**Whiteboard cleaner: product brief**

**What and why**
- A motorised wiper for classroom whiteboards. It carries dusters across the board and back at the press of a button.
- Teachers lose time wiping between lessons and breathe the dust.

**Volume and maker**
- 40 a year, built to order.
- We are a general metal and machine workshop with sheet, machining, welding, finishing, woodworking and plastics equipment. We can also buy in castings, mouldings, extrusions, gears, motors and electronics.

**Must fit**
- A 900 x 600 mm magnetic whiteboard with 18 mm trim and a writing area of 864 x 564 mm. It is 15 mm thick (17 mm at the top corners), and its steel face lies 12.6 mm in front of its back.
- A wall, on ordinary 5 mm screws. Nothing may rest on the floor.
- An enclosed 12 V supply. Rated input is 60 W.

**Performance**
- Travel 732 mm at 105 mm/s, against up to 40 N of wiping drag.
- Drive rated at 125 N.
- Wipes at least 90% of the writing height in one stroke, with no lines of ink left between dusters.

**Size and mass**
- No more than 1,100 mm wide, 850 mm high and 150 mm deep from the wall, board included.
- No more than 15 kg, board included.

**Safety**
- A blocked duster is never pushed with more than 140 N, and the machine survives this at any point of its travel.
- A finger gap of 25 mm (EN ISO 13854) between the dusters and fixed parts standing out beside the board, even at the hard end of travel.
- A stop control within the user's reach cuts the power. After a stop, a power cut or a jam, nothing moves until Start is pressed.

**Environment**
- Indoors, in marker dust, with several cleanings a day.

**Design reasoning**

**What a jam does to a hanging wiper**

Wiping needs little: 40 N at 105 mm/s is 4 W. The hard case is a jam. If the lowest end of the felt catches while the drive pushes 140 N some 597 mm higher up, the moment is 140 x 597 = 84 N m. That sizes the bar, its hanger and the guide.

**Guide above the board, nothing below**

A rail above and another below would hold the wiper at both ends. But the rails must then stay parallel over 600 mm, and the lower one sits where hands and pens go. I hang the wiper from two 12 mm rods above the board and accept the moment.

The lower rod is the master. Two long ball bushings run on it, 75 mm between centres. Wiping drag at mid-board loads each with 40 x 317 / 75 = 170 N, and the jam with 83,600 / 75 = 1,110 N, against a static rating of about 1,200 N. One bushing on the upper rod, 38 mm higher, stops the carriage from rolling. Its seat is 0.4 mm taller than wide, so small height errors between the rods do not bind it.

The lower rod's posts stand 920 mm apart at their inner faces. Travel takes 732, which leaves 188 for a 136 mm carriage, the buffers, a 38 mm stop stem and 2 mm of overrun at each end.

**Rack, and a motor shaft that stands upright**

A 12 mm screw of 3 mm lead would have to turn at 2,100 rpm, and over 920 mm it whirls near 1,200. A toothed belt would work and weigh less, but it needs pulleys, tension and retensioning. A module 2 rack screws to the beam and stays set.

A 12 V wiper gearmotor gives 2.5 N m at 50 rpm. On a 20-tooth pinion of 20 mm pitch radius that is 125 N and 105 mm/s. Its worm, with a lead angle of 4.4 degrees, holds the carriage at rest.

With its shaft pointing at the wall, the motor would reach 116 mm in front of the rack's back. With 40 mm behind the board, that is 156 mm and too deep. With the shaft upright and the rack's teeth facing the user, the depth is 135 mm. The rack's pitch line also lies within 1 mm of the board's face, so pull and drag hardly twist the carriage about the vertical.

Tooth pressure pushes the pinion away with 140 x tan 20° = 51 N. This acts below both rods, so the lower one takes 93 N and would bend 1.8 mm at mid-span even with built-in ends. An acetal shoe runs 0.5 mm clear of the beam's back, opposite the pinion, and stops that.

**Limiting the push**

The motor stalls at about 8 N m, or 400 N at the rack, which would put 560 MPa into the bar. A fuse cannot guard against this: starting draws about 10 A, while 140 N at the rack takes only about 5. So the pinion slips. A disc spring clamps its web between two fibre washers with 440 N: 2 x 0.3 x 440 x 10 mm = 2.6 N m, or 130 N. Each clutch is set between 125 and 140 N with a spring balance. The carriage can also be pushed away by hand.

**Pressing the felt on the board**

Springs on the carriage could press the dusters, but 38 N at mid-board would load the upper rod with about 350 N. Eight magnets in the dusters pull on the board's steel face instead, and the guide feels nothing. At an estimated 4.8 N each they give 38 N on 559 x 30 mm, or 2.3 kPa.

Four beech blocks carry one continuous foam and one continuous felt, so no joint leaves a line. The bar is S355, 20 x 6 mm: stiff along the travel, soft towards the board. The jam puts 140 x 560 / 400 mm³ = 196 MPa into it. The 10 mm S355 hanger passes beside and under the pinion.

**Forty a year: cut, weld, then machine what matters**

This volume pays for no tooling. The frame is sawn steel tube with laser-cut posts and brackets, TIG welded. The three posts are reamed in line afterwards, because welding moves them. The hanger's seat is milled after the bar is welded on, so no weld or laser edge sets the felt's tilt.

The carriage is milled from 6061 aluminium. Rack and pinion are C45 with cut teeth. The control box is printed in PETG. Motor, bushings, switches and whiteboard are bought, and the rods are cut from ground shaft.

**Stopping, starting and the trailing cable**

A cam behind the carriage opens a sealed switch about 10 mm before each buffer, and the relays then short the motor. Start pulls in a latch; the far switch reverses the carriage and the home switch ends the run. A time-out of about 27 s drops everything after a jam. The red stop button cuts the supply ahead of the relay board. Stop and Start sit on a fascia under the board's lower right edge.

A 6 mm cable hangs behind the board in a 900 mm loop. Its fixed end lies beyond the stroke, so the legs never cross, and the tightest radius is 48 mm, or 8 diameters.

**Assembly and service**

The rack is screwed on from inside the beam, through access holes. The whiteboard slides up inside two side brackets and is screwed to tabs. The carriage is built on the bench and held in mesh while both rods go in from the right. Slots under the motor set the backlash, and their bolts are reached from below. The duster bar is set plumb, then pinned. Changing the motor means driving out the clutch's cross pin.

**Check against the brief**

- Travel: the guide gives 732 mm, but the switches open 10.5 mm before the buffers and the motor's coasting is estimated at 7.5 mm. The carriage then stops 3 mm short of each buffer and uses 736 - 2 x 3 = 730 mm, missed by 2 mm. Each end switch must move 1 mm outward, and the coasting is to be tested. Speed: 50 rpm x 126 mm = 105 mm/s, met at rated speed.
- Drive 125 N: not shown. The motor's rating gives 2.5 N m / 20 mm = 125 N, with no margin for losses in rack and guide, or for wear where a clutch is set at its lower limit. The push that reaches the dusters has to be measured.
- Writing height: 559 of 564 mm, 99%, met. Freedom from ink lines: to be tested.
- Size: 963 x 764 x 135 mm without the cover, of 1,100 x 850 x 150, met; a motor lead loops a few millimetres higher.
- Mass: estimated at 10 to 12 kg without the cover, to be weighed with it.
- Power: about 36 W of 60 in wiping, met. A slipping clutch draws about 62 W until the time-out, a slight miss that the standstill sensor below must cut short, and starting peaks higher, so the supply should give 10 A.
- Push of 140 N: to be tested. Each clutch is set below it, but may drift with wear.
- Surviving the jam: to be tested. The hanger's corners are estimated at up to 320 MPa and the bar's at 325, of 355. With the carriage at home and free rod ends, the lower rod sees 73 N m, or about 430 MPa. The bar ends level with the felt: 56 mm more of it, caught at the tip, would load the bushings with 1,220 N, just over their rating, and bring the bar's corner to its yield.
- Finger gap: 32 mm at the end of the full 732 mm, 30 mm as the buffer is touched and 25 mm even with its 5 mm of rubber squeezed flat, met. Side brackets with lips 5 mm longer would leave 25 mm at the buffer, and less once a switch fails and the rubber gives.
- Stop and restart: met by the circuit after a stop, a power cut or a time-out, to be proved on each machine. Missed for a jam that is cleared before the time-out: the drive is still pushing, so the carriage moves on by itself. A sensor on the carriage, with a thin cable of its own in the loop, must watch the pinion, and the relay board drop all relays when it stands still under power for longer than a start takes. Its seat and its cable's way to the box have to be worked out, and that delay has to be tested.
- Whiteboard: met. Slid up 4 mm forward, its 17 mm corners need 21 of the 23 mm behind the side brackets' lips.
- Wall mounting: met, on four keyholes with 5.5 mm slots for the 5 mm screws; nothing rests on the floor.
- Marker dust and several cleanings a day: to be tested, above all on the open rack.

Weak spots I accept: strips of 77 mm on the right and 25 mm on the left are never wiped, which is the price of the long carriage and the finger gap. Rack and pinion are open to dust until the cover described below is fitted. Their nip, and the gaps that close at the posts, have no guard; they lie above the board, and only the clutch limits them. These two can't stay open: guide and drive need a fixed cover, slotted below for the hanger, and the slot a bellows on either side of it, since a finger there would reach both nip and posts. Reach distances and the room for the folded bellows have to be worked out, and the cover has only 15 mm of depth left.

The model below doesn't yet show the standstill sensor or the guards. Both hold up its release.

design.py (build123d, millimetres) builds the pieces and their assembly, and ends with product, the parts list, where each made piece names the folder of its shop programs. Its other words: bodies: what moves as one, the first standing still; joins: how the copies of a body hold; joints: a tree, each at 0 in the pose drawn; flexible: thin and springy; couples: gears, screws, belts and cables; followers: pushed along until they touch; cables: drawn only; order: each copy with the way it comes from, and how far; show: about six seconds of the product at work; stands: false if it is held, hung or bolted down; mounted: what a wall, door or bench holds; in_place: wound, tied or threaded where it sits; yearly: how many are made in a year; spec: the ratings, loads, sizes and flows of such a product; drives: what moves each axis; tools: tool points with their payload; unit: two parts of one bought reducer or screw; tolerances: datums, sizes and fits that matter, by piece. Part 1 of 3:

FILE: design.py
"""Automatic whiteboard cleaner: a wiper gearmotor pulls a carriage along a rack, and a bar of dusters sweeps the board."""
from math import acos, cos, degrees, pi, radians, sin, tan

from build123d import *


# ---- Screw holes and sheet
TAP_DRILL = {3: 2.5, 4: 3.3, 5: 4.2, 6: 5}
CLEAR = {3: 3.4, 4: 4.5, 5: 5.5, 6: 6.6}
PILOT = 2.2  # for a 2.9 tapping screw
POINT = 118  # drill point
DOWEL_D, DOWEL_L, DOWEL_IN, DOWEL_HOLE, REAM_STOCK = 4, 12, 8, 4.2, 0.1  # ISO 2338
WASHER_T = 1.6
SHEET_T = 2
EDGE_BREAK = 0.3  # on the cut edges of pieces that are too long to tumble

# ---- Whiteboard, bought whole and drilled through at assembly; its back lies on y = 0
BOARD_W, BOARD_H, BOARD_Z = 900, 600, 338
BOARD_TOP = BOARD_Z + BOARD_H / 2
TRIM_W, TRIM_T, TRIM_WALL, TRIM_BEAD = 18, 14, 1.1, 7
PANEL_SEAT, PANEL_SLOT, PANEL_INSET, PANEL_R = 9.2, 3.6, 2, 22
BACKING_T, CORE_T, FACE_T = 0.15, 3, 0.25  # galvanised sheet, corrugated card and lacquered steel
FACE_HOLE_D, FACE_HOLE_X = 3, 419
FACE_Y = -(PANEL_SEAT + BACKING_T + CORE_T + FACE_T)
CAP_LEG, CAP_PROUD, CAP_TONGUE = 24, 3, 15
LONG_TRIM, SHORT_TRIM = BOARD_W - 2 * CAP_LEG, BOARD_H - 2 * CAP_LEG
SCREW_INSET, SCREW_WAY = 13, 3.6
TONGUE_WAY = SCREW_INSET - SCREW_WAY / 2 - 2 * TRIM_WALL
TOP_SCREWS, BOTTOM_SCREWS, LEFT_SCREWS, RIGHT_SCREWS = (-375, 0, 375), (-220, 155), (225, -30, -235), (15,)
SCREW_X, SCREW_Z = BOARD_W / 2 - SCREW_INSET, BOARD_H / 2 - SCREW_INSET
TRIM_SCREWS = ([(x, SCREW_Z) for x in TOP_SCREWS] + [(-SCREW_X, z) for z in LEFT_SCREWS]
               + [(SCREW_X, z) for z in RIGHT_SCREWS] + [(x, -SCREW_Z) for x in BOTTOM_SCREWS])

# ---- Welded frame; its front lies on y = 0
UPRIGHT_W, FOOT_H = 20, 40
UPRIGHT_D, UPRIGHT_WALL = 40, 1
UPRIGHT_X, UPRIGHT_L, UPRIGHT_Z = (BOARD_W + UPRIGHT_W) / 2, BOARD_TOP - FOOT_H, (BOARD_TOP + FOOT_H) / 2
KEYHOLE_D, KEYHOLE_W, KEYHOLE_L, KEYHOLE_SPAN = 11, 5.5, 12, 520  # for 5 mm wall screws; the slot rises from the eye
TUBE_R = 2
BEAM_L, BEAM_D, BEAM_H, BEAM_WALL = 960, 20, 25, 1.2
BEAM_X, BEAM_Z, BEAM_TOP = UPRIGHT_X + UPRIGHT_W / 2 - BEAM_L / 2, BOARD_TOP + BEAM_H / 2, BOARD_TOP + BEAM_H
TAB_W, TAB_T = 20, 3
SIDE_OUT, SIDE_H, SIDE_FOOT, SIDE_LIP, SIDE_Z = 25, 20, 17, 31, 326  # the lips stay 25 clear of the dusters even with the buffer squeezed flat

# ---- Guide
ROD_D, ROD_L, ROD_X, ROD_Z, ROD_SPAN, ROD_CHAMFER = 12, 870, -36, 687, 38, 1
LONG_ROD_L = 940  # the lower rod runs on behind the motor to a post at the beam's end
POST_W, POST_T, POST_GAP, POST_CROWN, HEEL_BAR, HEEL_L = 25, 12, 852, 9, 10, 14
POST_BACK, POST_ROOM = 39, 2  # the right post reaches round the back of the carriage
ROD_Y, MID_Z = POST_W / 2, ROD_Z + ROD_SPAN / 2
ROD_ZS = (ROD_Z, ROD_Z + ROD_SPAN)
LEFT_FACE, RIGHT_FACE, END_FACE = ROD_X - POST_GAP / 2, ROD_X + POST_GAP / 2, BOARD_W / 2 + UPRIGHT_W - POST_T
COLLAR_D, COLLAR_L = 22, 12  # DIN 705 A 12
STEM_L = 38
STEM_FLATS, STEM_NECK_D, STEM_NECK, STEM_STUD, STEM_RELIEF, STEM_RELIEF_D = 19, 15, 13, 11, 2, 4.6
STEM_THREAD, STEM_DRILL = 10, 14
BUFFER_D, BUFFER_T, BUFFER_STUD = 20, 5, 8
RING_D, RING_BORE = 24, 11.8

# ---- Carriage; origin on the lower rod, in its left face
CAR_T, CAR_RIM, CAR_WEB, WEB_L, CAR_FILLET, CAR_CORNER = 28, 14, 25, 55, 6.5, 2
HEAD_X0, HEAD_X1 = 8, 42  # the upper bushing's housing
CAR_L, BOSS_X = 136, 72  # the lower housing runs on behind the motor, with a boss for the hanger
OVERRUN = 2  # from each end of the stroke to its buffer
CAR_X = END_FACE - BUFFER_T - OVERRUN - CAR_L
CAR_FRONT, CAR_BACK = ROD_Y - CAR_T / 2, ROD_Y + CAR_T / 2
STROKE = CAR_X - LEFT_FACE - STEM_L - BUFFER_T - OVERRUN
# Two LM12LUU, 75 between centres, take the bar's moment: 170 N each in wiping, and 1110 N (static rating 1200) with the lowest duster blocked.
BUSH_D, BUSH_L, LONG_BUSH_L = 21, 30, 57  # LM12UU above and LM12LUU below
SHOULDER, ROD_WAY, SPACER_L, SPACER_D, FLOAT, LEAD_IN = 1.5, 14, 18, 20.8, 0.4, 0.4
GROOVE_D, GROOVE_W, GROOVE_IN = 22, 1.1, 1.2  # DIN 472 groove for a 21 bore
CAR_SCREWS, CAR_DOWEL = (7, 43), 25
MAST_L, MAST_X, MAST_Y = 40, 51, 10  # a long dowel that holds the white lead off the rod

# ---- Rack and pinion: ISO 53, 20 degrees
MODULE, PRESSURE, BACKLASH = 2, 20, 0.15
PITCH = pi * MODULE
RACK_TEETH, RACK_BAR, RACK_FACE, RACK_SCREW_STEP = 140, 15, 15, 145
RACK_THREAD, RACK_DRILL, RACK_DOWEL_IN, ACCESS_D = 6.2, 7.5, 7, 8
RACK_L, RACK_Z = RACK_TEETH * PITCH, BEAM_TOP - RACK_FACE / 2
PINION_TEETH, PINION_FACE, PINION_L, HUB_D = 20, 15, 21, 32
PINION_R = MODULE * PINION_TEETH / 2
SEAT_D, NUT_WELL_D, NUT_WELL = 16, 24.5, 16
DRIVE_X, DRIVE_Y, PINION_Z = 345, MODULE - RACK_BAR - PINION_R, BEAM_TOP - PINION_FACE
RACK_X = DRIVE_X - 57 * PITCH
RACK_SCREWS = [RACK_X + (k - 2.5) * RACK_SCREW_STEP for k in range(6)]

# ---- Slip clutch in the pinion
# A disc spring presses the pinion's web between two fibre washers with 440 N: 2 x 0.3 x 440 N x 10 mm is 2.6 N m, or 130 N at the rack.
# So the drive never pushes harder than a hand bears, the motor never stalls, and the carriage can be pushed away by hand.
LINING_D, LINING_BORE, LINING_T, PRESSER_T = 24, 16.2, 1, 2
SPRING_D, SPRING_BORE, SPRING_T, SPRING_FITTED, SPRING_FREE = 23, 8.2, 0.7, 1.1, 1.5
FLANGE_T, JOURNAL_D, JOURNAL_L, JOURNAL_FLATS, FLATS_L, FLATS_PLAY = 4, SEAT_D - 0.05, 8.5, 13, 2, 0.2
CONE_D, CONE_END_D, CONE_L, CONE_TEETH = 12, 9, 9, 24  # the wiper motor's serrated 1:3 cone, ahead of its M8 thread
SLEEVE_L, CROSS_PIN_D, CROSS_PIN_Z = 6, 3, 6.5  # the flange runs on over the plain shaft, and an ISO 2338 pin through both carries the torque
FLANGE_Z = PINION_Z + PINION_L + LINING_T
PRESSER_Z = PINION_Z + NUT_WELL - LINING_T - PRESSER_T

# ---- Gearmotor; origin on the output shaft, level with the mounting bosses
MOTOR_Z, MOUNT_PCD, MOUNT_THREAD = 690, 50.8, 14
MOUNTS = [(MOUNT_PCD / 2 * cos(radians(a)), MOUNT_PCD / 2 * sin(radians(a))) for a in (30, 150, 270)]
WORM_MODULE, WHEEL_TEETH, WHEEL_FACE, WORM_PD, WORM_Z = 0.8, 62, 8, 10.4, 42
WORM_Y = -(WORM_MODULE * WHEEL_TEETH + WORM_PD) / 2
DRUM_R, DRUM_ROOM, DRUM_FLOOR, DRUM_TOP, GASKET_T, COVER_T = 28.5, 26.3, 31, 51, 0.5, 1
COVER_EARS = [(31 * cos(radians(a)), 31 * sin(radians(a))) for a in (30, 150, 210, 330)]
CAN_R, CAN_BORE, CAN_X0, CAN_X1, TIE_R = 31.5, 29.5, 46, 111, 25
BRUSH_ANGLES = (0, 120, 180)

# ---- Motor bracket and hanger; x from the output shaft
BRACKET_T, BRACKET_W, BRACKET_LEG, SHAFT_WAY, MESH_SLOT = 4, 60, 28, 22, 2
BRACKET_Z, BRACKET_BACK = MOTOR_Z - BRACKET_T, CAR_FRONT - DRIVE_Y
HANGER_T, HANGER_HEAD, HANGER_ARM, HANGER_SKIM, HANGER_FILLET = 10, 22, 17, 0.5, 10
HANGER_INNER = PINION_R + 2 * MODULE
HANGER_SEAT, HANGER_END = HANGER_INNER + HANGER_ARM, CAR_X + CAR_L - DRIVE_X
HANGER_BOLTS, HANGER_THREAD, HANGER_DRILL = (62, 86), 13, 16
HANGER_PINS, PIN_D, PIN_L, PIN_IN = (49, 99), 6, 20, 12  # ISO 2338

# ---- Duster
BAR_X, BAR_W, BAR_T, BAR_TOP, BAR_HEAD = 340, 20, 6, 645, 26  # 196 MPa with its tip blocked and the clutch slipping
BAR_LUGS, BAR_TIP, BAR_FILLET = (72, 147, 279), 58, 5  # the tip is level with the felt's lower end
DUSTERS, DUSTER_STEP, DUSTER_L, DUSTER_W, DUSTER_SCREW = 4, 140, 139, 30, 48
PAD_L = (DUSTERS - 1) * DUSTER_STEP + DUSTER_L  # one foam and one felt run over all four blocks
BLOCK_T, FOAM_T, FELT_T, FELT_PRESS = 15, 6, 3, 0.8  # the felt is drawn into the board by what it and the foam give
MAGNET_D, MAGNET_T = 20, 5  # 3.2 from the steel face each pulls 4.8 N: 38 N or 2.3 kPa on the felt, and no load on the guide
WOOD_PILOT, WOOD_PILOT_DEPTH, WOOD_HEAD = 2.1, 11.5, 6.4
DUSTER_ZS = [BOARD_Z + (k - (DUSTERS - 1) / 2) * DUSTER_STEP for k in range(DUSTERS)]
BAR_SCREWS = [z + s * DUSTER_SCREW for z in DUSTER_ZS for s in (-1, 1)]
MAGNET_ZS = [z + s * DUSTER_STEP / 4 for z in DUSTER_ZS for s in (-1, 1)]
BAR_Y = FACE_Y + FELT_PRESS - FELT_T - FOAM_T - BLOCK_T
BOSS_OUT = ROD_Y - (BAR_Y + HANGER_T - HANGER_SKIM)

# ---- Cam plate, keeper shoe and end switches behind the beam
# A switch opens on the cam's ramp 10.5 before the buffer; the shorted motor then coasts 7.5.
CAM_X, CAM_Z, CAM_T, CAM_FLAT, CAM_W, CAM_RAMP, CAM_REST = 354, 641, 3, 58, 80, 30, 22
# The shoe runs just clear of the beam's back, opposite the pinion, so the teeth cannot part by more than its gap.
SHOE_L, SHOE_H, SHOE_GAP, SHOE_SCREW, SHOE_Z = 44, 10, 0.5, 16, 656
SHOE_T = CAR_BACK - BEAM_D - SHOE_GAP
SWITCH_L, SWITCH_T, SWITCH_H = 27.8, 10.3, 15.9
SWITCH_HOLES = ((-11.1, -5.15), (11.1, 5.15))  # V3 microswitch, 22.2 x 10.3
SWITCH_OUTLET, OUTLET_L = -4, 6  # where its moulded lead leaves
# The roller lies 34 from the lower hole and trips 20.7 +/- 1.2 above it; the cam takes it 1 further, of 1.6 allowed.
LEVER_PIVOT, ROLLER_AT, ROLLER_D, LEVER_SWING = (-10, 9), (33, 3.2), 4.8, 7
PLATE_SLOTS, PLATE_SLOT = ((-2, 18), (-18, 18)), 3
SWITCH_Y = BEAM_D + SHEET_T + SWITCH_T / 2
SWITCH_Z = CAM_Z - ROLLER_D / 2 - ROLLER_AT[1] - LEVER_PIVOT[1]
SWITCH_OFF = CAM_REST + LEVER_PIVOT[0] + ROLLER_AT[0]
HOME_X, FAR_X = CAM_X + SWITCH_OFF, CAM_X - STROKE - SWITCH_OFF
SWITCH_SCREWS, PLATE_SCREWS = ([(at + s * x, SWITCH_Z + z) for at, s in ((HOME_X, -1), (FAR_X, 1)) for x, z in holes] for holes in (SWITCH_HOLES, PLATE_SLOTS))

# ---- Cable way
XT_W, XT_T, XT_L, XT_NOSE, XT_GRIP, XT_CUP, XT_PITCH = 10.2, 5.2, 9.4, 5, 3.4, 4, 5  # XT30 pair
LEAD_X, SOCKET_Z, TIE_W, TIE_T = -5, 668, 2.5, 1
GRIP_Z, GRIP_EAR, GRIP_R, GRIP_W, GRIP_T, GRIP_BORE = 612, 9, 4.5, 8, 2, 5.6  # P-clips squeeze the trailing cable at both ends of its loop
PLUG_GRIP = 0.04
# The trailing cable hangs in one plane, 10 clear of the wall. Its fixed end lies beyond the stroke, so that its legs never cross:
# it is tightest at home, with a radius of 8 diameters, and at the far end 900 of it span 830.
LOOP_L, LOOP_Y = 900, CAR_BACK + CAM_T + GRIP_T - GRIP_R
ANCHOR_X, ANCHOR_Z = BOARD_W / 2 - GRIP_R, 600
LOOP_R = (ANCHOR_X - CAM_X - LEAD_X) / 2
LOOP_Z = (GRIP_Z + ANCHOR_Z - GRIP_W + pi * LOOP_R - LOOP_L) / 2
LANES = (-4, 1.3, 5.3)  # the motor's and the switches' cables, side by side in the saddles
CLIP_Y, CLIP_RISE, BEAM_CLIPS, UPRIGHT_CLIPS = 11, 8.5, (-340, -170, 30, 190, 320), (500, 390, 280)
UPRIGHT_PILOTS = [(CLIP_Y, z) for z in UPRIGHT_CLIPS] + [(LOOP_Y - GRIP_EAR, ANCHOR_Z)]

# ---- Control box behind the lower right corner
BOX_W, BOX_H, BOX_D, BOX_WALL, BOX_R, BOX_Z, BOX_EAR, BOX_EAR_YS = 136, 150, 32, 2.5, 6, 83, 11, (50, -20)
BOX_X, BOX_SCREWS = SCREW_X - BOX_EAR - BOX_W / 2, [BOX_Z + y for y in BOX_EAR_YS]
FASCIA_H, FASCIA_BACK = 30, 10  # its foot stands out below the board, and carries the stop and start buttons on its front
EAR_T, LID_T, INSERT_D, INSERT_L, PORT_Z, INLET_Z = 7.5, 2, 4, 5, 12.5, 22
LID_SCREW_YS = (FASCIA_H + 10 - BOX_H / 2, BOX_H / 2 - 12)
LID_SCREWS = [(s * (BOX_W / 2 - 5.5), y) for s in (-1, 1) for y in LID_SCREW_YS]
PCB_W, PCB_H, PCB_T, PCB_R, PCB_Y, PCB_Z, PCB_HOLE = 116, 66, 1.6, 2, 17, 8, 3.2
PCB_SCREWS = [(i * (PCB_W / 2 - 5), j * (PCB_H / 2 - 5)) for i in (-1, 1) for j in (-1, 1)]
MOTOR_PORT, FAR_PORT, HOME_PORT = 38, 13, -12  # along the top wall
INLET_X, INLET_SCREW = 33, 12.5  # in the bottom wall
STOP_X, STOP_D, START_X, START_D, BUTTON_Y, LUG_END = -50, 16, -12, 12, (FASCIA_H - BOX_H) / 2, 19.5  # in the fascia
SUPPLY_PORT, START_PORT = 27, -14
VH_PITCH, VH_DEPTH, XH_PITCH, XH_DEPTH = 3.96, 15, 2.5, 9.5  # JST VH and XH headers; depth from the pins to the board's edge

# Turns that point a piece's z to the front, the back, the right, the left and down
FRONT, BACK, RIGHT, LEFT, DOWN = Rot(90, 0, 0), Rot(-90, 0, 0), Rot(0, 90, 0), Rot(0, -90, 0), Rot(180, 0, 0)
UP, UNDER, FORE, AFT, WEST, EAST = [0, 0, 1], [0, 0, -1], [0, -1, 0], [0, 1, 0], [-1, 0, 0], [1, 0, 0]
ON_BASE, BELOW = (Align.CENTER, Align.CENTER, Align.MIN), (Align.CENTER, Align.CENTER, Align.MAX)


# ======== Sketches and cutters that several pieces share
def outline(plane, corners):
    """A closed sketch through corners (u, v) or (u, v, radius)."""
    if sum(a[0] * b[1] - a[1] * b[0] for a, b in zip(corners, corners[1:] + corners[:1])) < 0:
        corners = corners[::-1]
    with BuildSketch(plane) as s:
        Polygon(*[c[:2] for c in corners], align=None)
        for c in corners:
            if len(c) == 3:
                fillet(s.vertices().sort_by_distance((c[0], c[1], 0))[0], c[2])
    return s.sketch


def blind_hole(d, depth, core, core_depth):
    """A tapped or reamed hole down from z = 0, with its deeper core hole and the drill's point."""
    tip = core_depth + core / 2 / tan(radians(POINT / 2))
    with BuildPart() as p:
        revolve(outline(Plane.XZ, [(0, 0), (d / 2, 0), (d / 2, -depth), (core / 2, -depth), (core / 2, -core_depth), (0, -tip)]), Axis.Z)
    return p.part


def dowel_seat(d=DOWEL_D, depth=DOWEL_IN):
    return blind_hole(d, depth, d - REAM_STOCK, depth + 0.5)


def gear_sketch(plane, module, teeth, backlash):
    """Involute teeth, the first on +x."""
    pitch_r = module * teeth / 2
    base_r, root_r, tip_r = pitch_r * cos(radians(PRESSURE)), pitch_r - 1.25 * module, pitch_r + module
    start_r = max(base_r, root_r)

    def flank(r, tooth, side):
        roll = acos(min(base_r / r, 1))
        half = (pi * module / 2 - backlash) / (2 * pitch_r) + tan(radians(PRESSURE)) - radians(PRESSURE) - tan(roll) + roll
        angle = 2 * pi * tooth / teeth + side * half
        return r * cos(angle), r * sin(angle)

    with BuildSketch(plane) as s:
        with BuildLine():
            for k in range(teeth):
                for side in (-1, 1):
                    ThreePointArc(*[flank(r, k, side) for r in (start_r, (start_r + tip_r) / 2, tip_r)])
                    if root_r < start_r:
                        Line(flank(root_r, k, side), flank(start_r, k, side))
                RadiusArc(flank(tip_r, k, -1), flank(tip_r, k, 1), -tip_r)
                RadiusArc(flank(root_r, k, 1), flank(root_r, k + 1, -1), -root_r)
        make_face()
    return s.sketch


def tube_sketch(plane, w, h, wall):
    with BuildSketch(plane) as s:
        RectangleRounded(w, h, TUBE_R)
        RectangleRounded(w - 2 * wall, h - 2 * wall, TUBE_R - wall, mode=Mode.SUBTRACT)
    return s.sketch


def make_ring(bore, outside, length):
    with BuildPart() as p:
        Cylinder(outside / 2, length, align=ON_BASE)
        Hole(bore / 2)
    return p.part


# ======== Frame
def make_top_beam():
    with BuildPart() as p:
        extrude(tube_sketch(Plane.YZ, BEAM_D, BEAM_H, BEAM_WALL), BEAM_L / 2, both=True)
        chamfer(p.edges().group_by(Axis.X)[0] + p.edges().group_by(Axis.X)[-1], EDGE_BREAK)
        # The rack's screws seat inside the front wall and go in through the back one
        with Locations(*[Pos(x - BEAM_X, BEAM_D / 2, RACK_Z - BEAM_Z) * BACK for x in RACK_SCREWS]):
            CounterBoreHole(CLEAR[4] / 2, ACCESS_D / 2, BEAM_D / 2)
        chamfer(p.faces().sort_by(Axis.Y)[-1].inner_wires().edges(), EDGE_BREAK)
        with Locations(Pos(RACK_X - BEAM_X, -BEAM_D / 2, RACK_Z - BEAM_Z) * FRONT):
            Hole(DOWEL_HOLE / 2, 2 * BEAM_WALL)
        with Locations(*[Pos(x - BEAM_X, CLIP_Y - BEAM_D / 2, -BEAM_H / 2) * DOWN for x in BEAM_CLIPS],
                       *[Pos(x - BEAM_X, BEAM_D / 2, z - BEAM_Z) * BACK for x, z in PLATE_SCREWS]):
            Hole(PILOT / 2, 2 * BEAM_WALL)
    return p.part


def keyhole_sketch():
    with BuildSketch() as s:
        Circle(KEYHOLE_D / 2)
        with Locations((0, KEYHOLE_L / 2)):
            SlotCenterToCenter(KEYHOLE_L, KEYHOLE_W, rotation=90)
    return s.sketch


def make_upright():
    with BuildPart() as p:
        extrude(tube_sketch(Plane.XY, UPRIGHT_W, UPRIGHT_D, UPRIGHT_WALL), UPRIGHT_L / 2, both=True)
        chamfer(p.edges().group_by(Axis.Z)[-1], EDGE_BREAK)  # the lower end is welded to the foot all round
        with BuildSketch(Plane.XZ.offset(-UPRIGHT_D / 2)):
            with GridLocations(0, KEYHOLE_SPAN, 1, 2):
                add(keyhole_sketch())
        extrude(amount=2 * UPRIGHT_WALL, mode=Mode.SUBTRACT)
        chamfer(p.faces().sort_by(Axis.Y)[-1].inner_wires().edges(), EDGE_BREAK)
        with Locations(*[Pos(-UPRIGHT_W / 2, y - UPRIGHT_D / 2, z - UPRIGHT_Z) * LEFT for y, z in UPRIGHT_PILOTS]):
            Hole(PILOT / 2, 2 * UPRIGHT_WALL)  # for the cable clips; the left upright's stay empty
    return p.part


def make_foot():
    with BuildPart() as p:
        extrude(tube_sketch(Plane.XY, UPRIGHT_W, UPRIGHT_D, UPRIGHT_WALL), FOOT_H)
    return p.part


def make_fixing_tab():
    with BuildPart() as p:
        Box(TAB_W, TAB_W, TAB_T, align=(Align.MIN, Align.CENTER, Align.CENTER))
        with Locations((SCREW_INSET, 0)):
            Hole(3 / 2)
    return p.part


def make_side_bracket():
    half, t = SIDE_OUT / 2, SHEET_T
    with BuildPart() as p:
        extrude(outline(Plane.XZ, [(-half, SIDE_FOOT), (-half, 0, 2 * t), (half, 0, 2 * t), (half, SIDE_LIP),
                                   (half - t, SIDE_LIP), (half - t, t, t), (t - half, t, t), (t - half, SIDE_FOOT)]), SIDE_H / 2, both=True)
    return p.part


# The posts have their origin on the lower rod, and x toward the wall.
def left_post_sketch():
    half, foot, top = POST_W / 2, BEAM_TOP - ROD_Z, ROD_SPAN + POST_CROWN
    return outline(Plane.XY, [(-half, foot), (half, foot), (half, top - 5, 1), (half - 7, top, 1), (-half, top, 1)])


def right_post_sketch():
    """A hook, open to the front, that holds the upper rod and lets the carriage's lower housing through."""
    half, foot, back, mouth = POST_W / 2, BEAM_TOP - ROD_Z, POST_BACK - ROD_Y, CAR_RIM + POST_ROOM
    throat = CAR_T / 2 + POST_ROOM
    with BuildSketch() as s:
        add(outline(Plane.XY, [(-half, foot), (back, foot, 3), (back, mouth + 4, 8), (half, ROD_SPAN - 6, 3), (half, ROD_SPAN), (-half, ROD_SPAN),
                               (-half, mouth, 2), (throat, mouth, 3), (throat, -mouth, 3), (-half, -mouth, 2)]))
        with Locations((0, ROD_SPAN)):
            Circle(half)
    return s.sketch


def end_post_sketch():
    with BuildSketch() as s:
        Rectangle(POST_W, ROD_Z - BEAM_TOP, align=(Align.CENTER, Align.MAX))
        Circle(POST_W / 2)
    return s.sketch


def make_post(sketch, rods, studs=()):
    with BuildPart() as p:
        extrude(sketch, POST_T)
        with Locations(*[(0, y, POST_T) for y in rods]):
            CounterSinkHole(ROD_D / 2, ROD_D / 2 + LEAD_IN, counter_sink_angle=90)
        for y in studs:
            with Locations((0, y)):
                Hole(6 / 2)
        with Locations(*[Pos(0, y, POST_T / 2) * RIGHT for y in rods]):
            Cylinder(5 / 2, POST_W, align=ON_BASE, mode=Mode.SUBTRACT)  # set screws from behind
    return p.part


LEFT_POST, RIGHT_POST, END_POST = ([0, ROD_SPAN], [ROD_SPAN / 2]), ([ROD_SPAN],), ([0],)


def make_left_post():
    return make_post(left_post_sketch(), *LEFT_POST)


def make_right_post():
    return make_post(right_post_sketch(), *RIGHT_POST)


def make_end_post():
    return make_post(end_post_sketch(), *END_POST)


def make_post_heel():
    with BuildPart() as p:
        Box(HEEL_BAR, HEEL_L, HEEL_BAR)
    return p.part


def switch_plate_sketch():
    with BuildSketch() as s:
        add(outline(Plane.XY, [(-23, -12, 2), (16, -12, 2), (16, 24, 2), (-23, 24, 2)]))
        with Locations(*PLATE_SLOTS):  # these slots set the switch's height
            SlotCenterToCenter(PLATE_SLOT, CLEAR[3], rotation=90, mode=Mode.SUBTRACT)
    return s.sketch


def make_switch_plate():
    with BuildPart() as p:
        extrude(switch_plate_sketch(), SHEET_T / 2, both=True)
        with Locations(*SWITCH_HOLES):
            Hole(3 / 2)
    return p.part


# ======== Guide and drive
def make_guide_rod(length=ROD_L):
    with BuildPart() as p:
        Cylinder(ROD_D / 2, length)  # g6, for LM12 bushings
        chamfer(p.edges().filter_by(GeomType.CIRCLE), ROD_CHAMFER)
    return p.part


def make_long_guide_rod():
    return make_guide_rod(LONG_ROD_L)


def make_buffer_stem():
    neck = STEM_NECK_D / 2
    with BuildPart() as p:
        revolve(outline(Plane.XZ, [(0, -STEM_STUD), (2, -STEM_STUD), (3, 1 - STEM_STUD), (3, -STEM_RELIEF), (STEM_RELIEF_D / 2, -STEM_RELIEF),
                                   (STEM_RELIEF_D / 2, 0), (neck, 0), (neck, STEM_NECK), (0, STEM_NECK)]), Axis.Z)
        with BuildSketch(Plane.XY.offset(STEM_NECK)):
            RegularPolygon(STEM_FLATS / 2, 6, major_radius=False)
        extrude(amount=STEM_L - STEM_NECK)
        with Locations((0, 0, STEM_L)):
            add(blind_hole(6, STEM_THREAD, TAP_DRILL[6], STEM_DRILL), mode=Mode.SUBTRACT)
    return p.part


def make_rack():
    lean = tan(radians(PRESSURE))
    mouth, root, floor = PITCH / 4 + MODULE * lean, PITCH / 4 - 1.25 * MODULE * lean, RACK_BAR - 2.25 * MODULE
    with BuildPart() as p:
        Box(RACK_L, RACK_FACE, RACK_BAR, align=ON_BASE)
        with BuildSketch(Plane.XZ):
            with GridLocations(PITCH, 0, RACK_TEETH + 1, 1):
                Polygon((-root, floor), (root, floor), (mouth, RACK_BAR), (-mouth, RACK_BAR), align=None)
        extrude(amount=RACK_BAR, both=True, mode=Mode.SUBTRACT)
        with Locations(*[Pos(x - RACK_X, 0) * DOWN for x in RACK_SCREWS]):
            add(blind_hole(4, RACK_THREAD, TAP_DRILL[4], RACK_DRILL), mode=Mode.SUBTRACT)
        with Locations(DOWN):
            add(dowel_seat(depth=RACK_DOWEL_IN), mode=Mode.SUBTRACT)
    return p.part


def make_pinion():
    with BuildPart() as p:
        extrude(gear_sketch(Plane.XY, MODULE, PINION_TEETH, BACKLASH), PINION_FACE)
        Cylinder(HUB_D / 2, PINION_L, align=ON_BASE)
        with Locations(DOWN):
            CounterBoreHole(SEAT_D / 2, NUT_WELL_D / 2, NUT_WELL)
        chamfer(p.edges().group_by(Axis.Z)[-1], LEAD_IN)
    return p.part


def flats_sketch(plane, d, flats):
    with BuildSketch(plane) as s:
        Circle(d / 2)
        Rectangle(flats, d + 2, mode=Mode.INTERSECT)
    return s.sketch


def make_clutch_hub():
    """It sits on the motor's cone in place of the wiper's crank, and is pinned to the shaft; origin in the face of its flange."""
    r, flange, top = JOURNAL_D / 2, LINING_D / 2, FLANGE_T + SLEEVE_L
    with BuildPart() as p:
        revolve(outline(Plane.XZ, [(CONE_END_D / 2, -JOURNAL_L), (r - LEAD_IN, -JOURNAL_L), (r, LEAD_IN - JOURNAL_L), (r, 0), (flange, 0), (flange, top),
                                   (CONE_D / 2 + LEAD_IN, top), (CONE_D / 2, top - LEAD_IN), (CONE_D / 2, FLANGE_T), (CONE_END_D / 2, FLANGE_T - CONE_L)]), Axis.Z)
        with Locations(*[(s * (JOURNAL_FLATS + r) / 2, 0, -JOURNAL_L) for s in (-1, 1)]):
            Box(r, JOURNAL_D, FLATS_L, align=ON_BASE, mode=Mode.SUBTRACT)
        with Locations(Pos(0, 0, CROSS_PIN_Z) * RIGHT):
            Hole(CROSS_PIN_D / 2)
    return p.part


def presser_sketch():
    """The clutch's pressure plate turns with the hub's flats, so that slipping puts no torque on spring or nut."""
    with BuildSketch() as s:
        Circle(LINING_D / 2)
        add(flats_sketch(Plane.XY, LINING_BORE, JOURNAL_FLATS + FLATS_PLAY), mode=Mode.SUBTRACT)
    return s.sketch


def make_pressure_plate():
    with BuildPart() as p:
        extrude(presser_sketch(), PRESSER_T)
    return p.part


# Each bushing seat: height, the face that it opens on, the face behind its shoulder, its float
SEATS = ((0, 0, CAR_L, 0), (ROD_SPAN, HEAD_X0, HEAD_X1, FLOAT))


def carriage_corners():
    top, r = ROD_SPAN + CAR_RIM, CAR_CORNER
    return [(0, -CAR_RIM), (CAR_L, -CAR_RIM), (CAR_L, CAR_RIM, r), (WEB_L, CAR_RIM, CAR_FILLET), (WEB_L, CAR_WEB, 1), (HEAD_X1, CAR_WEB, CAR_FILLET),
            (HEAD_X1, top, r), (HEAD_X0, top), (HEAD_X0, CAR_WEB), (0, CAR_WEB, r)]


def make_carriage_block():
    shift = DRIVE_X - CAR_X
    with BuildPart() as p:
        extrude(outline(Plane.XZ.offset(-CAR_T / 2), carriage_corners()), CAR_T / 2 + BOSS_OUT)
        with Locations((BOSS_X, -CAR_T / 2, 0)):
            Box(CAR_L, BOSS_OUT, CAR_L, align=(Align.MAX, Align.MAX, Align.CENTER), mode=Mode.SUBTRACT)
        for z, mouth, far, play in SEATS:
            face = Plane((mouth, 0, z), (0, 0, 1), (-1, 0, 0))
            with BuildSketch(face):
                if play:
                    SlotOverall(BUSH_D + play, BUSH_D)
                else:
                    Circle(BUSH_D / 2)
            extrude(amount=mouth + SHOULDER - far, mode=Mode.SUBTRACT)
            with Locations(face):
                Hole(ROD_WAY / 2, far + 1 - mouth)
                Cone(BUSH_D / 2 - LEAD_IN, BUSH_D / 2 + LEAD_IN, 2 * LEAD_IN, align=BELOW, mode=Mode.SUBTRACT)
            with Locations(face.offset(-GROOVE_IN)):
                Cylinder(GROOVE_D / 2, GROOVE_W, align=BELOW, mode=Mode.SUBTRACT)
        with Locations(*[Pos(x, 0, ROD_SPAN / 2) * BACK for x in CAR_SCREWS]):
            Hole(5 / 2)
        with Locations(Pos(MAST_X, MAST_Y, CAR_WEB), Pos(CAR_DOWEL, -CAR_T / 2, ROD_SPAN / 2) * FRONT):
            add(dowel_seat(), mode=Mode.SUBTRACT)
        with Locations(*[Pos(x + shift, -BOSS_OUT, 0) * FRONT for x in HANGER_BOLTS]):
            add(blind_hole(6, HANGER_THREAD, TAP_DRILL[6], HANGER_DRILL), mode=Mode.SUBTRACT)
        with Locations(*[Pos(x + shift, -BOSS_OUT, 0) * FRONT for x in HANGER_PINS]):
            add(dowel_seat(PIN_D, PIN_IN), mode=Mode.SUBTRACT)
    return p.part


def make_bushing_spacer():
    return make_ring(ROD_WAY, SPACER_D, SPACER_L)


def bracket_sketch():
    """The motor bracket's shelf, as far as its bend."""
    bend, half = BRACKET_BACK - 2 * BRACKET_T, BRACKET_W / 2
    with BuildSketch() as s:
        add(outline(Plane.XY, [(-half, bend), (-half, 7, 8), (-7, -35, 8), (7, -35, 8), (half, 7, 8), (half, bend)]))
        Circle(SHAFT_WAY / 2, mode=Mode.SUBTRACT)
        with Locations(*MOUNTS):  # these slots set the backlash; a 4 mm key passes the pinion and the rack from below
            SlotCenterToCenter(MESH_SLOT, CLEAR[6], rotation=90, mode=Mode.SUBTRACT)
    return s.sketch


def make_motor_bracket():
    t, back = BRACKET_T, BRACKET_BACK
    with BuildPart() as p:
        extrude(bracket_sketch(), t)
        extrude(outline(Plane.YZ, [(back - 3 * t, 0), (back, 0, 2 * t), (back, BRACKET_LEG), (back - t, BRACKET_LEG),
                                   (back - t, t, t), (back - 3 * t, t)]), BRACKET_W / 2, both=True)
        with Locations(*[Pos(CAR_X + x - DRIVE_X, back, MID_Z - BRACKET_Z) * BACK for x in CAR_SCREWS]):
            Hole(CLEAR[5] / 2)
        with Locations(Pos(CAR_X + CAR_DOWEL - DRIVE_X, back, MID_Z - BRACKET_Z) * BACK):
            Hole(DOWEL_HOLE / 2)
    return p.part


GRIP_SCREW = (LEAD_X + GRIP_EAR, GRIP_Z - MID_Z)
SHOE_SCREWS = [(s * SHOE_SCREW, SHOE_Z - MID_Z) for s in (-1, 1)]


def cam_sketch():
    """The plate behind the carriage: it presses the end switches, and carries the shoe, the motor's socket and, on its tail, the cable's clamp."""
    low, shoulder, tail, top = CAM_Z - MID_Z, SHOE_Z + 4 - MID_Z, GRIP_SCREW[1] - 5, ROD_Z + CAR_WEB - MID_Z
    ramp = low + (CAM_W - CAM_FLAT) / 2 * tan(radians(CAM_RAMP))
    left, right, flat, wide = CAR_X + 1 - CAM_X, CAR_X + WEB_L - CAM_X, CAM_FLAT / 2, CAM_W / 2
    with BuildSketch() as s:
        add(outline(Plane.XY, [(GRIP_SCREW[0] - 4, tail, 2), (GRIP_SCREW[0] + 4, tail, 2), (GRIP_SCREW[0] + 4, low, 2), (flat, low, 3), (wide, ramp, 3),
                               (wide, shoulder, 2), (right, shoulder, 3), (right, top, 2), (left, top, 2), (-wide, ramp, 3), (-flat, low, 3),
                               (GRIP_SCREW[0] - 4, low, 2)]))
        with Locations(*[(CAR_X + x - CAM_X, 0) for x in CAR_SCREWS]):
            Circle(CLEAR[5] / 2, mode=Mode.SUBTRACT)
        with Locations(*SHOE_SCREWS, *[(LEAD_X + s * (XT_W + TIE_T) / 2, SOCKET_Z - MID_Z) for s in (-1, 1)]):
            Circle(CLEAR[3] / 2, mode=Mode.SUBTRACT)
    return s.sketch


def make_switch_cam():
    with BuildPart() as p:
        extrude(cam_sketch(), CAM_T)
        with Locations(GRIP_SCREW):
            Hole(3 / 2)
    return p.part


def shoe_sketch():
    """Its ends rise like a ski's, to ride over the holes in the beam's back."""
    half = SHOE_L / 2
    return outline(Plane.XY, [(-half, 0), (-half, 1.5 - SHOE_T), (3 - half, -SHOE_T), (half - 3, -SHOE_T), (half, 1.5 - SHOE_T), (half, 0)])


def make_keeper_shoe():
    with BuildPart() as p:
        extrude(shoe_sketch(), SHOE_H / 2, both=True)
        with Locations(*[Pos(x, 0) * BACK for x, _ in SHOE_SCREWS]):
            Hole(3 / 2)
    return p.part


# ======== Duster
def hanger_sketch():
    """From the carriage's boss it comes down on the right of the pinion, and reaches under it to the bar's head."""
    under, half, inner, outer = BAR_TOP - ROD_Z, HANGER_HEAD / 2, HANGER_INNER, HANGER_SEAT
    return outline(Plane.XY, [(outer + 3, half, 2), (HANGER_END, half, 3), (HANGER_END, -half, 3), (outer, -half, HANGER_FILLET), (outer, under - HANGER_ARM, 16),
                              (8, under - HANGER_ARM, 3), (4, under - 21, 3), (-24, under - 21, 8), (-24, under, 2), (inner, under, 4), (inner, -14, 4)])


def make_hanger():
    """Its seat is milled after welding, parallel to the bar: with the carriage's machined boss that sets the felt flat on the board."""
    with BuildPart() as p:
        extrude(hanger_sketch(), HANGER_T)
        with Locations((HANGER_SEAT, 0)):
            Box(HANGER_END, 2 * HANGER_HEAD, HANGER_SKIM, align=(Align.MIN, Align.CENTER, Align.MIN), mode=Mode.SUBTRACT)
        with Locations(*[(x, 0) for x in HANGER_BOLTS]):
            Hole(CLEAR[6] / 2)
        with Locations(*[(x, 0, HANGER_T) for x in HANGER_PINS]):
            CounterSinkHole(PIN_D / 2, PIN_D / 2 + LEAD_IN, counter_sink_angle=90)
    return p.part


def bar_sketch():
    half = BAR_W / 2
    lugs = [c for z in reversed(BAR_LUGS) for c in ((-half, z + 8), (-half - 4, z + 8, 2), (-half - 4, z - 8, 2), (-half, z - 8))]
    return outline(Plane.XY, [(-half, BAR_TIP, 1), (half, BAR_TIP, 1), (half, BAR_TOP, 2), (-BAR_HEAD, BAR_TOP, 8), (-BAR_HEAD, BAR_TOP - BAR_HEAD, 10),
                              (-half, BAR_TOP - BAR_HEAD, BAR_FILLET), *lugs])


def make_duster_bar():
    with BuildPart() as p:
        extrude(bar_sketch(), BAR_T)
        chamfer(p.faces().filter_by(Plane.XY).edges(), EDGE_BREAK)
        with Locations(*[(0, z, BAR_T) for z in BAR_SCREWS]):
            CounterSinkHole(CLEAR[3] / 2, WOOD_HEAD / 2, counter_sink_angle=90)
    return p.part


def make_duster_block():
    with BuildPart() as p:
        Box(DUSTER_W, DUSTER_L, BLOCK_T, align=ON_BASE)
        fillet(p.edges().filter_by(Axis.Y), 1)
        with Locations(*[(0, s * DUSTER_SCREW, BLOCK_T) for s in (-1, 1)]):
            Hole(WOOD_PILOT / 2, WOOD_PILOT_DEPTH)
    return p.part


def pad_sketch():
    with BuildSketch() as s:
        RectangleRounded(DUSTER_W, PAD_L, 2)
    return s.sketch


def foam_sketch():
    with BuildSketch() as s:
        add(pad_sketch())
        with Locations(*[(0, z - BOARD_Z) for z in MAGNET_ZS]):
            Circle(MAGNET_D / 2 + 0.5, mode=Mode.SUBTRACT)
    return s.sketch


def make_duster_foam():
    with BuildPart() as p:
        extrude(foam_sketch(), FOAM_T)
    return p.part


def make_duster_felt():
    with BuildPart() as p:
        extrude(pad_sketch(), FELT_T)
    return p.part


# ======== The bought whiteboard
def panel_sketch():
    with BuildSketch() as s:
        RectangleRounded(BOARD_W - 2 * PANEL_INSET, BOARD_H - 2 * PANEL_INSET, PANEL_R)
        with Locations(*TRIM_SCREWS):
            Circle(CLEAR[4] / 2, mode=Mode.SUBTRACT)
    return s.sketch


def make_writing_face():
    with BuildPart() as p:
        extrude(panel_sketch(), FACE_T)
        with GridLocations(2 * FACE_HOLE_X, 0, 2, 1):
            Hole(FACE_HOLE_D / 2)
    return p.part


def make_panel_core():
    with BuildPart() as p:
        extrude(panel_sketch(), CORE_T)
    return p.part


def make_panel_backing():
    with BuildPart() as p:
        extrude(panel_sketch(), BACKING_T)
    return p.part


def trim_sketch(plane):
    """From the outer edge inward: a round bead, a rib and a flat lip over the panel's slot; behind it, one chamber for the caps and one for the screws."""
    w, t, lip = TRIM_WALL, TRIM_T, PANEL_SEAT + PANEL_SLOT
    inner = SCREW_INSET + SCREW_WAY / 2
    with BuildSketch(plane) as s:
        add(outline(Plane.XY, [(0, 0, 1), (inner + w, 0, 0.5), (inner + w, PANEL_SEAT, 0.5), (w, PANEL_SEAT), (w, lip), (TRIM_W, lip, 0.5), (TRIM_W, t, 0.5),
                               (TRIM_BEAD + 3, t), (TRIM_BEAD + 1.5, t + 0.4, 2), (TRIM_BEAD, t), (TRIM_BEAD - 1.5, t + 1, 2), (0, t + 1, 2.5)]))
        for a, b in ((w, w + TONGUE_WAY), (inner - SCREW_WAY, inner)):
            add(outline(Plane.XY, [(a, w), (b, w), (b, PANEL_SEAT - w), (a, PANEL_SEAT - w)]), mode=Mode.SUBTRACT)
    return s.sketch


def make_trim(length, holes):
    with BuildPart() as p:
        extrude(trim_sketch(Plane.YZ), length / 2, both=True)
        with Locations(*[(x, SCREW_INSET) for x in holes]):
            Hole(CLEAR[3] / 2)
    return p.part


def make_top_trim():
    return make_trim(LONG_TRIM, [-x for x in TOP_SCREWS])


def make_bottom_trim():
    return make_trim(LONG_TRIM, BOTTOM_SCREWS)


def make_left_trim():
    return make_trim(SHORT_TRIM, [-z for z in LEFT_SCREWS])


def make_right_trim():
    return make_trim(SHORT_TRIM, RIGHT_SCREWS)


def make_corner_cap(proud, radius, thickness):
    play, w = 0.15, TRIM_WALL
    with BuildPart() as p:
        with BuildSketch():
            with Locations((radius - proud, radius - proud)):
                Circle(radius)
            Polygon((radius - proud, -proud), (2 * CAP_LEG, -proud), (2 * CAP_LEG, 2 * CAP_LEG), (-proud, 2 * CAP_LEG), (-proud, radius - proud), align=None)
        extrude(amount=thickness)
        fillet(p.edges().group_by(Axis.Z)[-1], 2.5)
        extrude(outline(Plane.XY, [(CAP_LEG, -CAP_LEG), (CAP_LEG, TRIM_W), (TRIM_W, TRIM_W, 4), (TRIM_W, CAP_LEG), (-CAP_LEG, CAP_LEG),
                                   (-CAP_LEG, -CAP_LEG)]), 2 * thickness, mode=Mode.INTERSECT)
        # Slot for the panel's corner, and a tongue into the box of each trim
        edge = PANEL_INSET - 0.5
        extrude(outline(Plane.XY.offset(PANEL_SEAT - play), [(edge, edge, PANEL_R), (2 * CAP_LEG, edge), (edge, 2 * CAP_LEG)]),
                PANEL_SLOT + 2 * play, mode=Mode.SUBTRACT)
        for across, way in ((Plane.YZ.offset(CAP_LEG), 1), (Plane.XZ.offset(-CAP_LEG), -1)):
            with BuildSketch(across):
                with Locations((w + TONGUE_WAY / 2, PANEL_SEAT / 2)):
                    Rectangle(TONGUE_WAY - 2 * play, PANEL_SEAT - 2 * (w + play))
            extrude(amount=way * CAP_TONGUE)
        chamfer(p.edges().group_by(Axis.X)[-1] + p.edges().group_by(Axis.Y)[-1], 1)
    return p.part


def make_top_cap():
    return make_corner_cap(CAP_PROUD, 14, TRIM_T + CAP_PROUD)


def make_bottom_cap():
    return make_corner_cap(0, CAP_LEG - 0.5, TRIM_T + 1)


# ======== Control box
def make_control_box():
    step = FASCIA_H - BOX_H / 2
    with BuildPart() as p:
        with BuildSketch():
            RectangleRounded(BOX_W, BOX_H, BOX_R)
        extrude(amount=BOX_D)
        with BuildSketch():
            with Locations(*[(-BOX_W / 2, y) for y in BOX_EAR_YS]):
                SlotCenterToCenter(2 * BOX_EAR, TAB_W)
                with Locations((-BOX_EAR, 0)):
                    Circle(CLEAR[3] / 2, mode=Mode.SUBTRACT)
        extrude(amount=EAR_T)
        with BuildSketch(Plane.XY.offset(BOX_WALL)):
            RectangleRounded(BOX_W - 2 * BOX_WALL, BOX_H - 2 * BOX_WALL, BOX_R - BOX_WALL)
            with Locations(*[(s * BOX_W / 2, y) for s in (-1, 1) for y in LID_SCREW_YS]):
                RectangleRounded(21, 10, 4, mode=Mode.SUBTRACT)
        extrude(amount=BOX_D, mode=Mode.SUBTRACT)
        # The fascia, set back from the floor
        with BuildSketch():
            RectangleRounded(BOX_W, BOX_H, BOX_R)
            with Locations((0, step + BOX_WALL)):
                Rectangle(BOX_W, BOX_H, align=(Align.CENTER, Align.MIN), mode=Mode.SUBTRACT)
        extrude(amount=FASCIA_BACK + BOX_WALL)
        with Locations((0, step)):
            Box(BOX_W, BOX_H, FASCIA_BACK, align=(Align.CENTER, Align.MAX, Align.MIN), mode=Mode.SUBTRACT)
        for x, size in ((STOP_X, STOP_D), (START_X, START_D)):
            with Locations((x, BUTTON_Y)):
                Hole(size / 2 + 0.2)
        with Locations(*[(x, y + PCB_Y) for x, y in PCB_SCREWS]):
            Cylinder(4.2, PCB_Z, align=ON_BASE)
        with Locations(*[(x, y + PCB_Y, PCB_Z) for x, y in PCB_SCREWS], *[(x, y, BOX_D) for x, y in LID_SCREWS]):
            Hole(INSERT_D / 2, INSERT_L + 1)
        with BuildSketch(Plane.XZ.offset(-BOX_H / 2)):
            with Locations(*[(x, PORT_Z) for x in (MOTOR_PORT, FAR_PORT, HOME_PORT)]):
                Circle(12.4 / 2)  # M12 glands
        extrude(amount=BOX_WALL, mode=Mode.SUBTRACT)
        with BuildSketch(Plane.XZ.offset(BOX_H / 2)):
            with Locations((INLET_X, INLET_Z)):
                Rectangle(16.4, 8.6)  # XT60E panel inlet
                with GridLocations(2 * INLET_SCREW, 0, 2, 1):
                    Circle(CLEAR[3] / 2)
        extrude(amount=-BOX_WALL, mode=Mode.SUBTRACT)
    return p.part


def lid_sketch():
    with BuildSketch() as s:
        RectangleRounded(BOX_W, BOX_H, BOX_R)
        with Locations(*LID_SCREWS):
            Circle(CLEAR[3] / 2, mode=Mode.SUBTRACT)
    return s.sketch


def make_box_lid():
    with BuildPart() as p:
        extrude(lid_sketch(), LID_T)
    return p.part


# Each header: x and y of the middle of its pins, its turn (0: the mouth faces -y), its pitch, its holes and their number
# The motor takes the outer two of three ways: its plug on the supply's header, or the supply's on its own, meets one pole only.
HEADERS = {"supply": (SUPPLY_PORT, VH_DEPTH - PCB_H / 2, 0, VH_PITCH, 1.7, 2), "motor": (MOTOR_PORT, PCB_H / 2 - VH_DEPTH, 180, VH_PITCH, 1.7, 3),
           "start": (START_PORT, XH_DEPTH - PCB_H / 2, 0, XH_PITCH, 0.95, 3), "far": (FAR_PORT, PCB_H / 2 - XH_DEPTH, 180, XH_PITCH, 1, 2),
           "home": (HOME_PORT, PCB_H / 2 - XH_DEPTH, 180, XH_PITCH, 1, 2)}


def make_relay_board():
    with BuildPart() as p:
        with BuildSketch():
            RectangleRounded(PCB_W, PCB_H, PCB_R)
        extrude(amount=PCB_T)
        with Locations(*PCB_SCREWS):
            Hole(PCB_HOLE / 2)
        for x, y, _, pitch, hole, pins in HEADERS.values():
            with Locations((x, y)), GridLocations(pitch, 0, pins, 1):
                Hole(hole / 2)
    return p.part


# ======== The bought wiper gearmotor; what lies on the armature's axis is built along x
def cover_sketch(plane, margin=0):
    with BuildSketch(plane) as s:
        Circle(DRUM_R + margin)
        with Locations(*COVER_EARS):
            Circle(4 + margin)
    return s.sketch

def make_gear_housing():
    worm = Plane((0, WORM_Y, WORM_Z))
    worm_axis = Axis(worm.origin, (1, 0, 0))
    with BuildPart() as p:
        revolve(outline(Plane.XZ, [(0, 0), (10, 0), (11, 12, 6), (DRUM_R, 28, 3), (DRUM_R, DRUM_TOP), (0, DRUM_TOP)]), Axis.Z)
        with Locations(*MOUNTS):
            Cone(6, 7, 35, align=ON_BASE)
        for turn in range(30, 390, 60):
            low = 5 if turn % 120 == 30 else 23
            extrude(outline(Plane.XZ.rotated((0, 0, turn)), [(8, 3), (24, low), (24, 28), (8, 28)]), 1.2, both=True)
        with Locations(*[(x, y, DRUM_TOP) for x, y in COVER_EARS]):
            Cylinder(4, 12, align=BELOW)
        # Worm tunnel, neck, brush bell and the can's flange, with ribs along the neck
        revolve(outline(worm, [(-26, 0), (-26, 8.5, 2), (8, 8.5, 6), (22, 17, 8), (37, 17, 1), (38, 25, 3), (42, 25), (42, CAN_R + 0.5, 1.5),
                               (CAN_X0, CAN_R + 0.5), (CAN_X0, CAN_BORE), (CAN_X0 + 3, CAN_BORE), (CAN_X0 + 3, 0)]), worm_axis)
        for turn in (125, 165, 205):
            rib = Plane(worm.origin, (1, 0, 0), (0, -sin(radians(turn)), cos(radians(turn))))
            extrude(outline(rib, [(-12, 7), (22, 19), (40, 22), (40, 7)]), 1.2, both=True)
        with Locations((31, WORM_Y, WORM_Z)):
            Cylinder(3.5, 19, align=ON_BASE)  # outlet of the common lead
        extrude(cover_sketch(Plane.XY.offset(DRUM_TOP), 0.5), 12, mode=Mode.SUBTRACT)
        with Locations((26, WORM_Y - 2, 26)):
            Box(30, 18, 22, align=BELOW, mode=Mode.SUBTRACT)  # seat of the terminal block
        # Rooms and seats
        with Locations((0, 0, DRUM_TOP)):
            CounterBoreHole(7.5, DRUM_ROOM, DRUM_TOP - DRUM_FLOOR)
        revolve(outline(worm, [(-26, 0), (-26, 3), (-13, 3), (-13, 6.6), (16, 6.6), (16, 7), (28, 7), (32, 12), (43, 12), (43, 22.5),
                               (50, 22.5), (50, 0)]), worm_axis, mode=Mode.SUBTRACT)
        with Locations(*[Pos(x, y) * DOWN for x, y in MOUNTS]):
            Hole(6 / 2, MOUNT_THREAD)
        with Locations(*[(x, y, DRUM_TOP) for x, y in COVER_EARS]):
            Hole(3 / 2, 6)
        with Locations(*[Pos(CAN_X0 + 3, WORM_Y, WORM_Z + s * TIE_R) * RIGHT for s in (-1, 1)]):
            Hole(3 / 2, 6)
    return p.part


def make_gear_cover():
    with BuildPart() as p:
        extrude(cover_sketch(Plane.XY), COVER_T)
        with Locations((0, 0, COVER_T)):
            Cone(9, 7, 1.5, align=ON_BASE)
            with PolarLocations(17, 6, 30):
                Box(15, 2, 1, align=ON_BASE)
        with Locations(*COVER_EARS):
            Hole(CLEAR[3] / 2)
    return p.part


def make_cover_gasket():
    with BuildPart() as p:
        extrude(cover_sketch(Plane.XY), GASKET_T)
        Hole(DRUM_ROOM)
        with Locations(*COVER_EARS):
            Hole(CLEAR[3] / 2)
    return p.part


def make_terminal_block():
    with BuildPart() as p:
        Box(30, 18, 21, align=BELOW)
        fillet(p.edges().filter_by(Axis.Z), 3)
        with Locations(Pos(-15, -3, -16) * LEFT):
            Cone(4, 3, 3, align=ON_BASE)
    return p.part


def make_motor_can():
    with BuildPart() as p:
        revolve(outline(Plane.XY, [(CAN_X0, CAN_R), (CAN_X1, CAN_R, 4), (CAN_X1, 13, 1), (117, 13, 3), (117, 5.5, 1), (128, 5.5, 2.5), (128, 0),
                                   (126.5, 0), (126.5, 4.2), (115, 4.2), (115, 11), (CAN_X1 - 2, 11, 2), (CAN_X1 - 2, CAN_BORE, 2),
                                   (CAN_X0, CAN_BORE)]), Axis.X)
        with Locations(*[Pos(CAN_X1, 0, s * TIE_R) * RIGHT for s in (-1, 1)]):
            Hole(CLEAR[3] / 2, 3)
    return p.part


# The gearmotor's inside
def make_field_magnet():
    with BuildPart() as p:
        revolve(outline(Plane.XY.rotated((-65, 0, 0)), [(59, 22.6), (99, 22.6), (99, CAN_BORE), (59, CAN_BORE)]), Axis.X, 130)
    return p.part


def make_worm_shaft():
    m, lean, lead = WORM_MODULE, tan(radians(PRESSURE)), pi * WORM_MODULE
    r, turns = WORM_PD / 2, 9
    gap = [(r + rise, side * (lead / 4 + rise * lean)) for rise, side in ((-1.25 * m, -1), (1.2 * m, -1), (1.2 * m, 1), (-1.25 * m, 1))]
    with BuildPart() as groove:
        with BuildLine() as path:
            Helix(lead, lead, r)
        sweep(outline(Plane.XZ, gap), path.line, is_frenet=True)
    with BuildPart() as p:
        revolve(outline(Plane.YZ, [(0, -17), (2.95, -17), (2.95, -12), (3.97, -12), (3.97, -10), (r + m, -10), (r + m, 10), (3.97, 10),
                                   (3.97, 122.4), (0, 122.4)]), Axis.Z)
        for k in range(turns):
            with Locations((0, 0, (k - turns / 2) * lead)):
                add(groove.part, mode=Mode.SUBTRACT)
    return p.part


def make_armature_stack():
    with BuildPart() as p:
        with BuildSketch(Plane.YZ.offset(63)):
            Circle(22)
            Circle(3.97, mode=Mode.SUBTRACT)
            with PolarLocations(0, 12):
                Polygon((10, -1.2), (19.5, -3.6), (20.5, -1), (23, -1), (23, 1), (20.5, 1), (19.5, 3.6), (10, 1.2), align=None, mode=Mode.SUBTRACT)
        extrude(amount=32)
    return p.part


def make_armature_winding():
    with BuildPart() as p:
        revolve(outline(Plane.XY, [(63, 6), (63, 19.5), (56, 19.5, 6), (56, 6)]), Axis.X)
        mirror(about=Plane.YZ.offset(79))
        with BuildSketch(Plane.YZ.offset(63)):
            with PolarLocations(0, 12):
                Polygon((10.4, -1), (19, -3.1), (19, 3.1), (10.4, 1), align=None)
        extrude(amount=32)
    return p.part


def make_commutator():
    with BuildPart() as p:
        with BuildSketch(Plane.YZ.offset(45)):
            Circle(9)
            Circle(3.97, mode=Mode.SUBTRACT)
            with PolarLocations(9, 12, 15):
                Rectangle(2, 0.5, mode=Mode.SUBTRACT)
        extrude(amount=11)
    return p.part


def make_brush_plate():
    with BuildPart() as p:
        Cylinder(22.5, 2, align=ON_BASE)
        Hole(10)
        with Locations(*[Rot(0, 0, a) * Pos(16, 0, 2) for a in BRUSH_ANGLES]):
            Box(11, 7.5, 8, align=ON_BASE)
        with Locations(*[Rot(0, 0, a) * Pos(15, 0, 6) for a in BRUSH_ANGLES]):
            Box(11, 5, 5, mode=Mode.SUBTRACT)
    return p.part


def make_block(length, width, height):
    with BuildPart() as p:
        Box(length, width, height)
    return p.part


def make_thrust_ball():
    with BuildPart() as p:
        Sphere(2)
    return p.part


def make_worm_wheel():
    twist = degrees(WHEEL_FACE / WORM_PD / WHEEL_TEETH)  # the teeth slant by the worm's lead angle
    with BuildPart() as p:
        loft([gear_sketch(Plane.XY.offset(s * WHEEL_FACE / 2).rotated((0, 0, s * twist)), WORM_MODULE, WHEEL_TEETH, 0.15) for s in (-1, 1)], ruled=True)
        with Locations((0, 0, WHEEL_FACE / 2)):
            Cylinder(10, 13.9, align=BELOW)
        with BuildSketch(Plane.XY.offset(-WHEEL_FACE / 2)):
            Circle(21)
            Circle(10.5, mode=Mode.SUBTRACT)
            with PolarLocations(16, 8):
                Rectangle(12, 2, mode=Mode.SUBTRACT)
        extrude(amount=5, mode=Mode.SUBTRACT)
        Hole(5.97)
    return p.part


def make_park_contact():
    with BuildPart() as p:
        extrude(outline(Plane.YZ, [(12, 0), (7, 0), (0.5, -4.5), (-1, -4.5), (-1, -4.95), (0.7, -4.95), (7.2, -0.45), (12, -0.45)]), 1, both=True)
    return p.part


CONE_TOP, SHAFT_TIP = FLANGE_Z + FLANGE_T - MOTOR_Z, PINION_Z + 0.5 - MOTOR_Z
CONE_END = CONE_TOP - CONE_L


def make_output_shaft():
    top, big, small, tooth = WORM_Z + WHEEL_FACE / 2, 5.97, CONE_END_D / 2 + 0.01, 0.35
    shoulder = CONE_END + (big - small) * 2 * CONE_L / (CONE_D - CONE_END_D)
    with BuildPart() as groove:
        loft([outline(Plane.XY.offset(z), [(r - tooth, 0), (r + tooth, -2 * tooth), (r + tooth, 2 * tooth)]) for r, z in ((small, CONE_END), (big, shoulder))])
    with BuildPart() as p:
        revolve(outline(Plane.XZ, [(0, SHAFT_TIP), (3.2, SHAFT_TIP), (4, SHAFT_TIP + 0.8), (4, CONE_END), (small, CONE_END), (big, shoulder),
                                   (big, -1.2), (4.5, -1.2), (4.5, -0.1), (big, -0.1), (big, top), (0, top)]), Axis.Z)
        with PolarLocations(0, CONE_TEETH):
            add(groove.part, mode=Mode.SUBTRACT)
        with Locations(Pos(0, 0, FLANGE_Z + CROSS_PIN_Z - MOTOR_Z) * RIGHT):
            Hole(CROSS_PIN_D / 2)  # drilled through the clutch hub at assembly
    return p.part


def make_circlip(bore, outside, thickness, gap):
    with BuildPart() as p:
        with BuildSketch():
            Circle(outside / 2)
            Circle(bore / 2, mode=Mode.SUBTRACT)
            Rectangle(outside, gap, align=(Align.MIN, Align.CENTER), mode=Mode.SUBTRACT)
        extrude(amount=thickness)
    return p.part


# ======== Other bought parts
def make_ball_bushing(length=BUSH_L, groove=3.5):
    with BuildPart() as p:
        Cylinder(BUSH_D / 2, length, align=ON_BASE)
        chamfer(p.edges().filter_by(GeomType.CIRCLE), 0.7)
        with Locations((0, 0, groove), (0, 0, length - groove - 1.3)):
            add(make_ring(20, 22, 1.3), mode=Mode.SUBTRACT)
        Hole(ROD_D / 2 + 0.02)
    return p.part


def make_disc_spring():
    bore, rim, land = SPRING_BORE / 2, SPRING_D / 2, 0.6
    with BuildPart() as p:
        revolve(outline(Plane.XZ, [(bore, 0), (bore + land, 0), (rim, SPRING_FITTED - SPRING_T), (rim, SPRING_FITTED), (rim - land, SPRING_FITTED),
                                   (bore, SPRING_T)]), Axis.Z)
    return p.part


def make_rod_collar():
    with BuildPart() as p:
        Cylinder(COLLAR_D / 2, COLLAR_L)
        chamfer(p.edges().filter_by(GeomType.CIRCLE), 1)
        Hole(ROD_D / 2)
        with Locations(BACK):
            Cylinder(6 / 2, COLLAR_D, align=ON_BASE, mode=Mode.SUBTRACT)
    return p.part


def make_buffer():
    with BuildPart() as p:
        Cylinder(BUFFER_D / 2, BUFFER_T, align=ON_BASE)
        fillet(p.edges().sort_by(Axis.Z)[-1], 1.5)
        Cylinder(6 / 2, BUFFER_STUD, align=BELOW)
    return p.part


def make_duster_magnet():
    with BuildPart() as p:
        Cylinder(MAGNET_D / 2, MAGNET_T, align=ON_BASE)
    return p.part
